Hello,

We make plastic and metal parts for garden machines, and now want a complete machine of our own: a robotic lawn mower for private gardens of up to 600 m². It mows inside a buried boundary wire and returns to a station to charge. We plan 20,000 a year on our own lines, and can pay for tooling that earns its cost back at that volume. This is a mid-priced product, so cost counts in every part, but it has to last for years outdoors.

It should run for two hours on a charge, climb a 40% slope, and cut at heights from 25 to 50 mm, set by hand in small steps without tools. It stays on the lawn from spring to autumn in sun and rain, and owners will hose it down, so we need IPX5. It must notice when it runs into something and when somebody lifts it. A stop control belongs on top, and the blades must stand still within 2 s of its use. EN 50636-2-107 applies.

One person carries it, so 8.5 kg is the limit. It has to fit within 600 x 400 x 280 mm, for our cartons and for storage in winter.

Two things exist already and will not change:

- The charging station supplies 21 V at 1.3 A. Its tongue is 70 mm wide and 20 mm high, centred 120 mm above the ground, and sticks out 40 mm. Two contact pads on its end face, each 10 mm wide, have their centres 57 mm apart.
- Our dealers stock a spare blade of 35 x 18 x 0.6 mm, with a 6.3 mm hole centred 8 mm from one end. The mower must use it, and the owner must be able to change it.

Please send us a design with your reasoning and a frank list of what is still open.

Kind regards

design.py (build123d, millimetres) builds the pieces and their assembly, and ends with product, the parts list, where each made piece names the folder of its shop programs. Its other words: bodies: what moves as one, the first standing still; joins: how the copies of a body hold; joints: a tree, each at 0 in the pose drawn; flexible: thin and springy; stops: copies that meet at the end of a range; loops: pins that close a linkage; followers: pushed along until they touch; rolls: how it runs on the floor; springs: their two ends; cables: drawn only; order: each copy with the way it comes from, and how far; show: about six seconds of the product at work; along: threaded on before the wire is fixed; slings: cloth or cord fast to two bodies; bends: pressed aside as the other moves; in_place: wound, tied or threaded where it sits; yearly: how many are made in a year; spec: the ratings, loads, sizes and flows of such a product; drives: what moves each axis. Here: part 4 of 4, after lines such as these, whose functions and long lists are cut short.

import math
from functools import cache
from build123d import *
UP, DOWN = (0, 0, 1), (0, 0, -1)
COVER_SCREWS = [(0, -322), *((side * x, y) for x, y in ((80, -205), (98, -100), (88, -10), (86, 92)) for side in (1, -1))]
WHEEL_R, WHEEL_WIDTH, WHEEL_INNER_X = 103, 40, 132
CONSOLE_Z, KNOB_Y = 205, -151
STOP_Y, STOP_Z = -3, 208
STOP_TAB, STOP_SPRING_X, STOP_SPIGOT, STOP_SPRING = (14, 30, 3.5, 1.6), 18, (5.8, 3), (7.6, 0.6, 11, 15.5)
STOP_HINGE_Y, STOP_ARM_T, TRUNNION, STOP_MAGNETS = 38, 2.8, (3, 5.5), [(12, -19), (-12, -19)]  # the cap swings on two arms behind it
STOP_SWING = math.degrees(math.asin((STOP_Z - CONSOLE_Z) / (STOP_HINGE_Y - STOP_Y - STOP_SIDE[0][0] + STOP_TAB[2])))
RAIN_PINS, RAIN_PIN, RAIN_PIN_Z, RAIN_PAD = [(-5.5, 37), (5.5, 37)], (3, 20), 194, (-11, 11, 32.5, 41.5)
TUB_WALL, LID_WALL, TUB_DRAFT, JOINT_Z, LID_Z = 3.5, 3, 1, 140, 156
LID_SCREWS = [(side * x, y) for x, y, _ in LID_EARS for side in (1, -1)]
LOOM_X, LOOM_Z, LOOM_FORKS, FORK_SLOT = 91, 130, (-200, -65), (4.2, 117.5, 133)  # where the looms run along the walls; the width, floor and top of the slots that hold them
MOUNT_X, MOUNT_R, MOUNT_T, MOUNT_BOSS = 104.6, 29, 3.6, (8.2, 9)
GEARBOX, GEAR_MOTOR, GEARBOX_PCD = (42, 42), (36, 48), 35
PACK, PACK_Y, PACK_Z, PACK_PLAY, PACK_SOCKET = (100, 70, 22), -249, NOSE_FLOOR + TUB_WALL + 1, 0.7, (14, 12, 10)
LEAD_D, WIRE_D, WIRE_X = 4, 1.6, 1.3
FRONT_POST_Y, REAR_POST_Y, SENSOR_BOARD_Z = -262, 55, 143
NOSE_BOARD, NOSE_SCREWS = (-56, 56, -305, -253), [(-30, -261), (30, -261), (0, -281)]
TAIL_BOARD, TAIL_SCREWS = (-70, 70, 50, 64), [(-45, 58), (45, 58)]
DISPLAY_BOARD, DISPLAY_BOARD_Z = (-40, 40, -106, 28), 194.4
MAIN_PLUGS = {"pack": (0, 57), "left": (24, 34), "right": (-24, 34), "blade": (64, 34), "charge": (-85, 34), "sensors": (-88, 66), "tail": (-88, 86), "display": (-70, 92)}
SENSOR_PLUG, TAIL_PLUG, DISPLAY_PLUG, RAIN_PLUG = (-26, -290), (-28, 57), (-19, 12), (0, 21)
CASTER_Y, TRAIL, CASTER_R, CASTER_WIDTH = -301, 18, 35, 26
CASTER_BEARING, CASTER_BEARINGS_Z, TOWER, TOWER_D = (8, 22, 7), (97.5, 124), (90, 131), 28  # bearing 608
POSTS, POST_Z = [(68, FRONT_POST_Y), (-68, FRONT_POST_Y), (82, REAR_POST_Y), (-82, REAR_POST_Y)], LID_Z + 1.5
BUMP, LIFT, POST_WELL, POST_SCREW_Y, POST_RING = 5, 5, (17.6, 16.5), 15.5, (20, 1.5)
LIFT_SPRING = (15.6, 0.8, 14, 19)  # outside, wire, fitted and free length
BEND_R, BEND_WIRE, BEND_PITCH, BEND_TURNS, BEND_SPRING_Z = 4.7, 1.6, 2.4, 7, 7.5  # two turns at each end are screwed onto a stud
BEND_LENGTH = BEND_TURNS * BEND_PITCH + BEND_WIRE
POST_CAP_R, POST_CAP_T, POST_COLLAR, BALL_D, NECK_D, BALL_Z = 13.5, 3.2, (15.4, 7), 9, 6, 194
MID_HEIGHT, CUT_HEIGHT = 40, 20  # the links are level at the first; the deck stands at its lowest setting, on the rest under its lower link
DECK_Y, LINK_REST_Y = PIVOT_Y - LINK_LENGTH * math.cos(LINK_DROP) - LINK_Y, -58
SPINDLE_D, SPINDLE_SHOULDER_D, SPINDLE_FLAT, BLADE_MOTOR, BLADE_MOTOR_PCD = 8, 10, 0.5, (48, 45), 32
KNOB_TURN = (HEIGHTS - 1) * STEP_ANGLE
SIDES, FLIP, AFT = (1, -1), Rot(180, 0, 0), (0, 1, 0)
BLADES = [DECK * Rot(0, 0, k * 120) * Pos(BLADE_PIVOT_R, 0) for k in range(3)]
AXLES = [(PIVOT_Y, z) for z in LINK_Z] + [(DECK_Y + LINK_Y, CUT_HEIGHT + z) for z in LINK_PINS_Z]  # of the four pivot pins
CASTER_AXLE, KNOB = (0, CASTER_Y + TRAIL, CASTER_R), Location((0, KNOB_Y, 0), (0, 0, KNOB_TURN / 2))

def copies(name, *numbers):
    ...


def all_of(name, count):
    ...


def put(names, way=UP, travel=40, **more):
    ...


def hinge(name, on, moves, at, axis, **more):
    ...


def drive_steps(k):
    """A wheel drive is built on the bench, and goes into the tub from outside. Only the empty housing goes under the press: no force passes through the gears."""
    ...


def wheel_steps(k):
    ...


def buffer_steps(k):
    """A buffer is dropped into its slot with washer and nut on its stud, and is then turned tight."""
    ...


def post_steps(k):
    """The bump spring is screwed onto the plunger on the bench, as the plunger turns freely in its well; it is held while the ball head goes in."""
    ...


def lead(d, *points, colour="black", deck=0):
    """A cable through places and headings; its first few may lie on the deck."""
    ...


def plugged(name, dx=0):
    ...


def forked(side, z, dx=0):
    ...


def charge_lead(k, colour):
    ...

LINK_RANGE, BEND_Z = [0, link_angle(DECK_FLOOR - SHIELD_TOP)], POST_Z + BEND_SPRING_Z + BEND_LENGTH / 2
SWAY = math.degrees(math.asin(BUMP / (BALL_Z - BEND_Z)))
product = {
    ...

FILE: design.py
    "joins": [
        *([f"Wheel cover-{k}", f"Wheel-{k}", "snap"] for k in (1, 2)),
        *([f"Wheel driver-{k}", f"Wheel-{k}", "press"] for k in (1, 2)),
        *([f"Wheel seal-{k}", f"Motor housing-{k}", "press"] for k in (1, 2)), ["Caster seal-1", "Tub-1", "press"],
        # A moulded seat may come out as a push fit; shoulders, the gearbox's face, the seals and the stem's clip keep the outer rings in place
        *([f"Wheel bearing outer-{k}", f"Motor housing-{(k + 1) // 2}", "press"] for k in (1, 2, 3, 4)),
        *([f"Caster bearing outer-{k}", "Tub-1", "press"] for k in (1, 2)),
        *([f"Axle bearing outer-{k}", "Caster wheel-1", "press"] for k in (1, 2)),
        # A slip fit, filled with medium-strength anaerobic retaining compound, which cures while the screws hold the gearmotor
        *([f"Wheel bearing inner-{k}", f"Gearmotor shaft-{(k + 1) // 2}", "glue"] for k in (1, 2, 3, 4)),
        # The inner rings are a push fit on their ground journal
        *([f"Caster bearing inner-{k}", "Caster stem-1", "press"] for k in (1, 2)),
        ["Caster stem-1", "Caster fork-1", "press"], ["Stem clip-1", "Caster stem-1", "snap"],
        *([f"Pin clip-{k}", f"Pivot pin-{k}", "snap"] for k in (1, 2, 3, 4)), ["Axle clip-1", "Caster axle-1", "snap"],
        *([f"Disc insert-{k}", "Blade disc-1", "press"] for k in (1, 2, 3)),  # knurled, and set hot
        *([f"Rain electrode-{k}", "Lid-1", "glue"] for k in (1, 2)),
        ["Window-1", "Lid-1", "glue"], ["LCD-1", "Display board-1", "solder"], ["Vent-1", "Lid-1", "snap"], ["Service plug-1", "Tub-1", "snap"],
        ["Nose grommet-1", "Tub-1", "snap"], ["Battery pad-1", "Battery clamp-1", "glue"],
        ["Bellows tie-1", "Deck bellows-1", "tie"],
        *([f"Stop magnet-{k}", "Stop cap-1", "glue"] for k in (1, 2)), ["Bump magnet-1", "Shell-1", "glue"],
        *([f"Lift magnet-{k}", f"Post plunger-{k}", "glue"] for k in (1, 2, 3, 4)),
        *([f"Bump spring-{k}", f"{other}-{k}", "press"] for k in (1, 2, 3, 4) for other in ("Post plunger", "Ball head")),  # screwed on, and tight on the thread's root
        *([f"Ball socket-{k}", "Shell-1", "snap"] for k in (1, 2, 3, 4))],
    "joints": [
        *(hinge(f"{side} wheel", "chassis", f"{side} wheel", (way * WHEEL_INNER_X, 0, WHEEL_R), (1, 0, 0)) for side, way in (("left", 1), ("right", -1))),
        hinge("caster swivel", "chassis", "caster", (0, CASTER_Y, CASTER_BEARINGS_Z[0]), UP),
        hinge("caster wheel", "caster", "caster wheel", CASTER_AXLE, (1, 0, 0)),
        hinge("cutting height", "chassis", "knob", (0, KNOB_Y, CONSOLE_Z), DOWN, range=[0, KNOB_TURN], holds_by=["Detent leaf-1", "Height cam-1"]),
        hinge("upper link", "chassis", "upper link", (0, *AXLES[1]), (-1, 0, 0), range=LINK_RANGE),
        hinge("deck", "upper link", "deck", (0, *AXLES[3]), (1, 0, 0), range=LINK_RANGE),
        hinge("lower link", "chassis", "lower link", (0, *AXLES[0]), (-1, 0, 0), range=LINK_RANGE),
        hinge("blade disc", "deck", "disc", (0, DECK_Y, CUT_HEIGHT), UP),
        *(hinge(f"blade {k}", "disc", f"blade {k}", tuple(place.position), UP) for k, place in enumerate(BLADES, 1)),
        hinge("stop", "chassis", "stop cap", (0, STOP_HINGE_Y, STOP_Z), (1, 0, 0), range=[0, STOP_SWING]),
        {"name": "shell lift", "type": "slide", "on": "chassis", "moves": "plungers", "at": [*POSTS[0], POST_Z], "axis": UP, "range": [0, LIFT]},
        *(hinge("shell bump" if k == 1 else f"post {k}", "plungers", f"post {k}", (x, y, BEND_Z), (-1, 0, 0), range=[-SWAY, SWAY], flexes=f"Bump spring-{k}")
          for k, (x, y) in enumerate(POSTS, 1)),
        hinge("shell level", "post 1", "shell", (*POSTS[0], BALL_Z), (1, 0, 0), range=[-SWAY, SWAY])],
    "loops": [{"between": ["lower link", "deck"], "at": [0, *AXLES[2]], "axis": [1, 0, 0]},
              *({"between": [f"post {k}", "shell"], "type": "ball", "at": [*POSTS[k - 1], BALL_Z]} for k in (2, 3, 4))],
    "followers": [{"joint": "upper link", "between": ["Cam finger-1", "Height cam-1"], "toward": -1}],
    "stops": [*({"joint": "cutting height", "at": at, "between": ["Height cam-1", "Lid-1"]} for at in (0, KNOB_TURN)),
              {"joint": "lower link", "at": 0, "between": ["Deck link-1", "Tub-1"]},
              {"joint": "stop", "at": 0, "between": ["Stop cap-1", "Stop bezel-1"]}, {"joint": "stop", "at": STOP_SWING, "between": ["Stop cap-1", "Lid-1"]},
              {"joint": "shell lift", "at": 0, "between": ["Post plunger-1", "Lid-1"]}, {"joint": "shell lift", "at": LIFT, "between": ["Post plunger-1", "Post cap-1"]},
              {"joint": "shell lift", "at": LIFT, "between": ["Carrying hook-1", "Tub-1"]},
              {"joint": "shell bump", "at": SWAY, "between": ["Shell-1", "Buffer-1"]}, {"joint": "shell bump", "at": -SWAY, "between": ["Shell-1", "Buffer-3"]}],
    "bends": [["Detent leaf-1", "Height cam-1"], *([f"Buffer-{k}", "Shell-1"] for k in (1, 2, 3, 4))],
    "slings": [["Deck bellows-1", "chassis", "deck"], *([f"Post boot-{k}", "chassis", f"post {k}"] for k in (1, 2, 3, 4))],
    "springs": [
        *({"copy": f"Stop spring-{k}", "from": ["chassis", [side * STOP_SPRING_X, STOP_Y, CONSOLE_Z]], "to": ["stop cap", [side * STOP_SPRING_X, STOP_Y, CONSOLE_Z + STOP_SPRING[2]]]}
          for k, side in enumerate(SIDES, 1)),
        *({"copy": f"Lift spring-{k}", "from": ["plungers", [x, y, POST_Z - LIFT_SPRING[2]]], "to": ["chassis", [x, y, POST_Z]]} for k, (x, y) in enumerate(POSTS, 1)),
        *({"copy": f"Bump spring-{k}", "from": ["plungers", [x, y, POST_Z + BEND_SPRING_Z]], "to": [f"post {k}", [x, y, POST_Z + BEND_SPRING_Z + BEND_LENGTH]]}
          for k, (x, y) in enumerate(POSTS, 1))],
    "drives": [
        *({"joint": f"{side} wheel", "by": [f"Gearmotor-{k}", f"Gearmotor shaft-{k}"], "rated": 2.5, "peak": 6, "speed": 198} for k, side in ((1, "left"), (2, "right"))),
        {"joint": "blade disc", "by": ["Blade motor-1", "Blade motor shaft-1"], "rated": 0.18, "peak": 0.4, "speed": 15000}],
    "rolls": {"along": [0, -1, 0], "wheels": [["left wheel", "Wheel-1"], ["right wheel", "Wheel-2"], ["caster wheel", "Caster wheel-1"]]},
    # Rails. Pack: 18 V, 2.5 Ah, with its own protection, then a 10 A fuse and the main switch on the main board. The on/off key closes that switch and the controller holds it;
    # switched off, the mower draws 9 uA. The dock charges at 21 V, 1.3 A through the nose contacts, a 3 A fuse, a switch and a shunt: the controller ends the charge by
    # current, voltage and the pack's temperature.
    # 5 V, 1 A: step-down converter on pack or dock, for the motors' Hall sensors and the buzzer, which sounds before each start.
    # 3.3 V, 0.5 A: regulator on the 5 V, for controller, radio, inertial sensor and the three small boards.
    # Wheel motors: one three-phase driver each on the pack rail (1 A rated, limited to 2.5 A), phases and Hall sensors in one lead; shorted windings are their brake.
    # Blade motor: a third driver (3 A rated, limited to 6.6 A) behind a switch of its own; when that opens, three transistors short the windings through 0.82 ohm each,
    # and the disc stands within 1.6 s. The controller reads all three motors' currents.
    # Stop cap: two magnets, each with a Hall sensor and a window comparator on the display board, by its lead. Either channel stops the wheels and brakes the blade,
    # and so does a lost magnet or a broken wire; the controller reads both, and stays stopped until it is started by the keys.
    # Front lift and bump Hall sensors and the two boundary coils: sensor board. Rear lift Hall sensors: tail board. Each has its lead.
    # Rain electrodes: two wires to the display board. There is no fan.
    "cables": [
        lead(LEAD_D, ((PACK[0] / 2 + PACK_SOCKET[0] - 2, PACK_Y, PACK_Z + PACK[2] / 2), (1, 0, 0)), ((76, PACK_Y, PACK_Z + PACK[2] / 2), (1, 0, 0)), *forked(1, LOOM_Z - 10),
             ((LOOM_X - 3, -30, LOOM_Z - 3), (-0.2, 1, 0.3)), ((60, 15, LOOM_Z), (-1, 1, 0)), ((14, MAIN_PLUGS["pack"][1] - 4, LOOM_Z - 14), (-1, 0.5, -0.7)), *plugged("pack"), colour="red"),
        *(lead(LEAD_D, ((side * (MOUNT_X - GEARBOX[1] - GEAR_MOTOR[1] + 4), 0, WHEEL_R + GEAR_MOTOR[0] / 2 - 0.5), UP), ((side * 21, 17, LOOM_Z + 8), AFT),
               ((*MAIN_PLUGS[name], LOOM_Z - 12), DOWN), *plugged(name)) for side, name in zip(SIDES, ("left", "right"))),
        lead(LEAD_D, ((BLADE_MOTOR[0] / 2, DECK_Y, CUT_HEIGHT + 62), (1, 0, 0)), ((39, DECK_Y + 2, CUT_HEIGHT + 84), (0.1, 0.1, 1)), forked(1, LOOM_Z - 4)[1],
             ((LOOM_X - 4, -12, LOOM_Z + 3), (-0.3, 1, 0)), ((MAIN_PLUGS["blade"][0] + 4, 22, LOOM_Z - 2), (-0.3, 1, -0.5)), *plugged("blade"), deck=2),
        # The lid's three leads are long enough to lift it and pull their plugs
        lead(3.5, ((*SENSOR_PLUG, SENSOR_BOARD_Z), DOWN), ((-44, SENSOR_PLUG[1], LOOM_Z - 6), (-1, 0, 0)), ((-72, PACK_Y - 33, LOOM_Z - 4), (-1, 1, 0)), *forked(-1, LOOM_Z - 4),
             ((-LOOM_X - 3, -10, LOOM_Z + 1), AFT), ((MAIN_PLUGS["sensors"][0] - 3, 48, LOOM_Z - 2), (0.1, 1, -0.3)), *plugged("sensors"), colour="grey"),
        lead(3.5, ((*TAIL_PLUG, SENSOR_BOARD_Z), DOWN), ((-42, 62, LOOM_Z - 22), (-1, 0.3, 0)), ((-72, 78, LOOM_Z - 8), (-1, 0.5, 0)), *plugged("tail"), colour="grey"),
        lead(3.5, ((*DISPLAY_PLUG, DISPLAY_BOARD_Z), DOWN), ((-28, -12, LID_Z + 16), (-0.3, -1, 0)), ((-40, -48, LID_Z + 1), DOWN), ((-44, -20, LOOM_Z + 10), AFT),
             ((-52, 40, LOOM_Z + 2), (-0.2, 1, -0.1)), ((-64, 80, LOOM_Z - 6), (-0.3, 1, -0.7)), *plugged("display"), colour="grey"),
        charge_lead(0, "red"), charge_lead(1, "black"),
        *(lead(1.2, ((x, y, RAIN_PIN_Z), DOWN), ((x * 0.6, (y + RAIN_PLUG[1]) / 2, RAIN_PIN_Z - 14), (0, -1, 0)), ((math.copysign(1, x), RAIN_PLUG[1], DISPLAY_BOARD_Z), UP), colour="blue")
          for x, y in RAIN_PINS)],
    "order": [
        {"put": ["Tub-1"]},
        *(step for k in (1, 2, 3, 4) for step in buffer_steps(k)),
        put("Service plug-1", DOWN), put("Nose grommet-1", (0, -1, 0), 20),  # the charging lead's plug goes through the hole ahead of it
        {"group": "contacts", "steps": [{"put": ["Contact holder-1"]}, *(put(f"Charging contact-{k}", (side, 0, 0), 35) for k, side in enumerate(SIDES, 1)),
                                        put(all_of("Contact screw", 2), (0, -1, 0), 20), *(put(all_of(f"Contact {name}", 2), AFT, 30) for name in ("terminal", "washer", "nut"))]},
        put("@contacts", (0, -1, 0), 20), put(all_of("Holder washer", 2), AFT, 10), put(all_of("Holder screw", 2), AFT, 20),

        # A sleeve backs the lower bearing through the open tower while the stem goes in; the stem's own ends take the anvil for the upper bearing and for the fork
        put(["Caster bearing outer-1", "Caster bearing inner-1"], DOWN, 30), put("Caster seal-1", DOWN, 20), put("Caster stem-1", DOWN, 60),
        put(["Caster bearing outer-2", "Caster bearing inner-2"], UP, 30), put("Stem clip-1", (-1, 0, 0), 12), put("Caster fork-1", DOWN, 20),
        {"group": "caster wheel", "steps": [{"put": ["Caster wheel-1"]},
                                            *(put([f"Axle bearing outer-{k}", f"Axle bearing inner-{k}"], (side, 0, 0), 10) for k, side in enumerate(SIDES, 1))]},
        put("@caster wheel", DOWN, 50), put(all_of("Axle shim", 2), DOWN, 20), put("Caster axle-1", (1, 0, 0), 50), put("Axle clip-1", UP, 10),
        *drive_steps(1), *drive_steps(2),
        put("Deck bellows-1", UP, 80), {"put": ["Bellows tie-1"], "in_place": "tied"},
        {"group": "deck", "steps": [
            {"put": ["Motor carrier-1"]}, put("Motor O-ring-1", UP, 110), put(["Blade motor-1", "Blade motor shaft-1"], UP, 130), put(all_of("Blade motor screw", 3), DOWN, 20),
            put("Cam finger-1", (0, -1, 0), 20), put("Finger screw-1", (0, -1, 0), 30), put("Finger nut-1", (0, 1, 0), 20),
            put(all_of("Deck link", 2), AFT, 20), put(copies("Pivot pin", 3, 4), (1, 0, 0), 45), put(copies("Pin clip", 3, 4), UP, 10),
            put("Link bracket-1", (1, 0, 0), 20), put("Link bracket-2", (-1, 0, 0), 20), put(copies("Pivot pin", 1, 2), (1, 0, 0), 45), put(copies("Pin clip", 1, 2), UP, 10)]},
        put("@deck", UP, 110), put(all_of("Bracket screw", 4), UP, 20),
        put("Disc hub-1", DOWN, 30), put("Hub washer-1", DOWN, 10), put("Hub screw-1", DOWN, 15), put("Hub set screw-1", (-1, 0, 0), 20),
        put("Blade shield-1", DOWN, 30), put(all_of("Shield screw", 4), DOWN, 20),
        {"group": "disc", "steps": [{"put": ["Blade disc-1"]}, *(put(all_of(name, 3), DOWN, 12) for name in ("Disc insert", "Blade washer", "Blade", "Blade screw"))]},
        put("@disc", DOWN, 30), put(all_of("Disc screw", 3), DOWN, 20),
        put("Main board-1", UP, 70), put(all_of("Main board screw", 4), UP, 20),
        put("Battery pack-1", UP, 45), {"group": "clamp", "steps": [{"put": ["Battery clamp-1"]}, put("Battery pad-1", DOWN, 10)]}, put("@clamp", UP, 20), put("Battery clamp-2", UP, 20),
        put(all_of("Clamp screw", 4), UP, 20), put("Lid seal-1", UP, 10),
        {"group": "lid", "steps": [
            {"put": ["Lid-1"]}, put("Window-1", UP, 10), put(all_of("Rain electrode", 2), UP, 25), put("Vent O-ring-1", UP, 12), put("Vent-1", UP, 12),
            put(all_of("Stop spring", 2), UP, 25), {"group": "stop", "steps": [{"put": ["Stop cap-1"]}, put(all_of("Stop magnet", 2), DOWN, 10)]}, put("@stop", UP, 25),
            put("Stop bezel-1", UP, 40), put(all_of("Bezel washer", 4), DOWN, 10), put(all_of("Bezel screw", 4), DOWN, 20),
            put("Keypad-1", DOWN, 80), {"group": "display", "steps": [{"put": ["Display board-1"]}, put("LCD-1", UP, 10)]}, put("@display", DOWN, 70), put(all_of("Display screw", 6), DOWN, 20),
            put(["Sensor board-1", "Tail board-1"], DOWN, 20), put(all_of("Sensor board screw", len(NOSE_SCREWS + TAIL_SCREWS)), DOWN, 20),
            put("Detent leaf-1", DOWN, 70), put(all_of("Leaf screw", 2), DOWN, 20),
            {"group": "cam", "steps": [{"put": ["Height cam-1"]}, put("Cam O-ring-1", UP, 15)]}, put("@cam", DOWN, 80),
            put("Height knob-1", UP, 20), put("Knob screw-1", DOWN, 85),
            *(step for k in (1, 2, 3, 4) for step in post_steps(k))]},
        put("@lid", UP, 70), put(all_of("Lid screw", len(LID_SCREWS)), UP, 20),
        *wheel_steps(1), *wheel_steps(2),
        {"group": "shell", "steps": [{"put": ["Shell-1"]}, put("Bump magnet-1", DOWN, 20), put(all_of("Ball socket", 4), DOWN, 20), put("Top cover-1", UP, 110),
                                     put(all_of("Cover screw", len(COVER_SCREWS)), DOWN, 20)]},
        put("@shell", UP, 210), put("Carrying hook-1", DOWN, 20), put(all_of("Hook screw", 2), DOWN, 20)],
    "show": [
        {"move": {"cutting height": KNOB_TURN}, "seconds": 2, "steady": True},
        {"move": {"cutting height": KNOB_TURN // 2, "blade disc": 720}, "seconds": 1, "steady": True},
        {"move": {"roll": 450, "blade disc": 3600}, "seconds": 1.6, "steady": True},
        {"move": {"shell bump": SWAY, "blade disc": 3960}, "seconds": 0.3},
        {"move": {"shell bump": 0, "caster swivel": 180, "roll": 300, "blade disc": 5400}, "seconds": 1},
        {"move": {"stop": STOP_SWING, "blade disc": 5760}, "seconds": 0.4},
        {"move": {"stop": 0}, "seconds": 0.2}],
    "spec": {"size": [349, 537, 243], "grams": 7300, "volts": 18, "watts": 23, "ip": 5, "run_hours": 2},
}
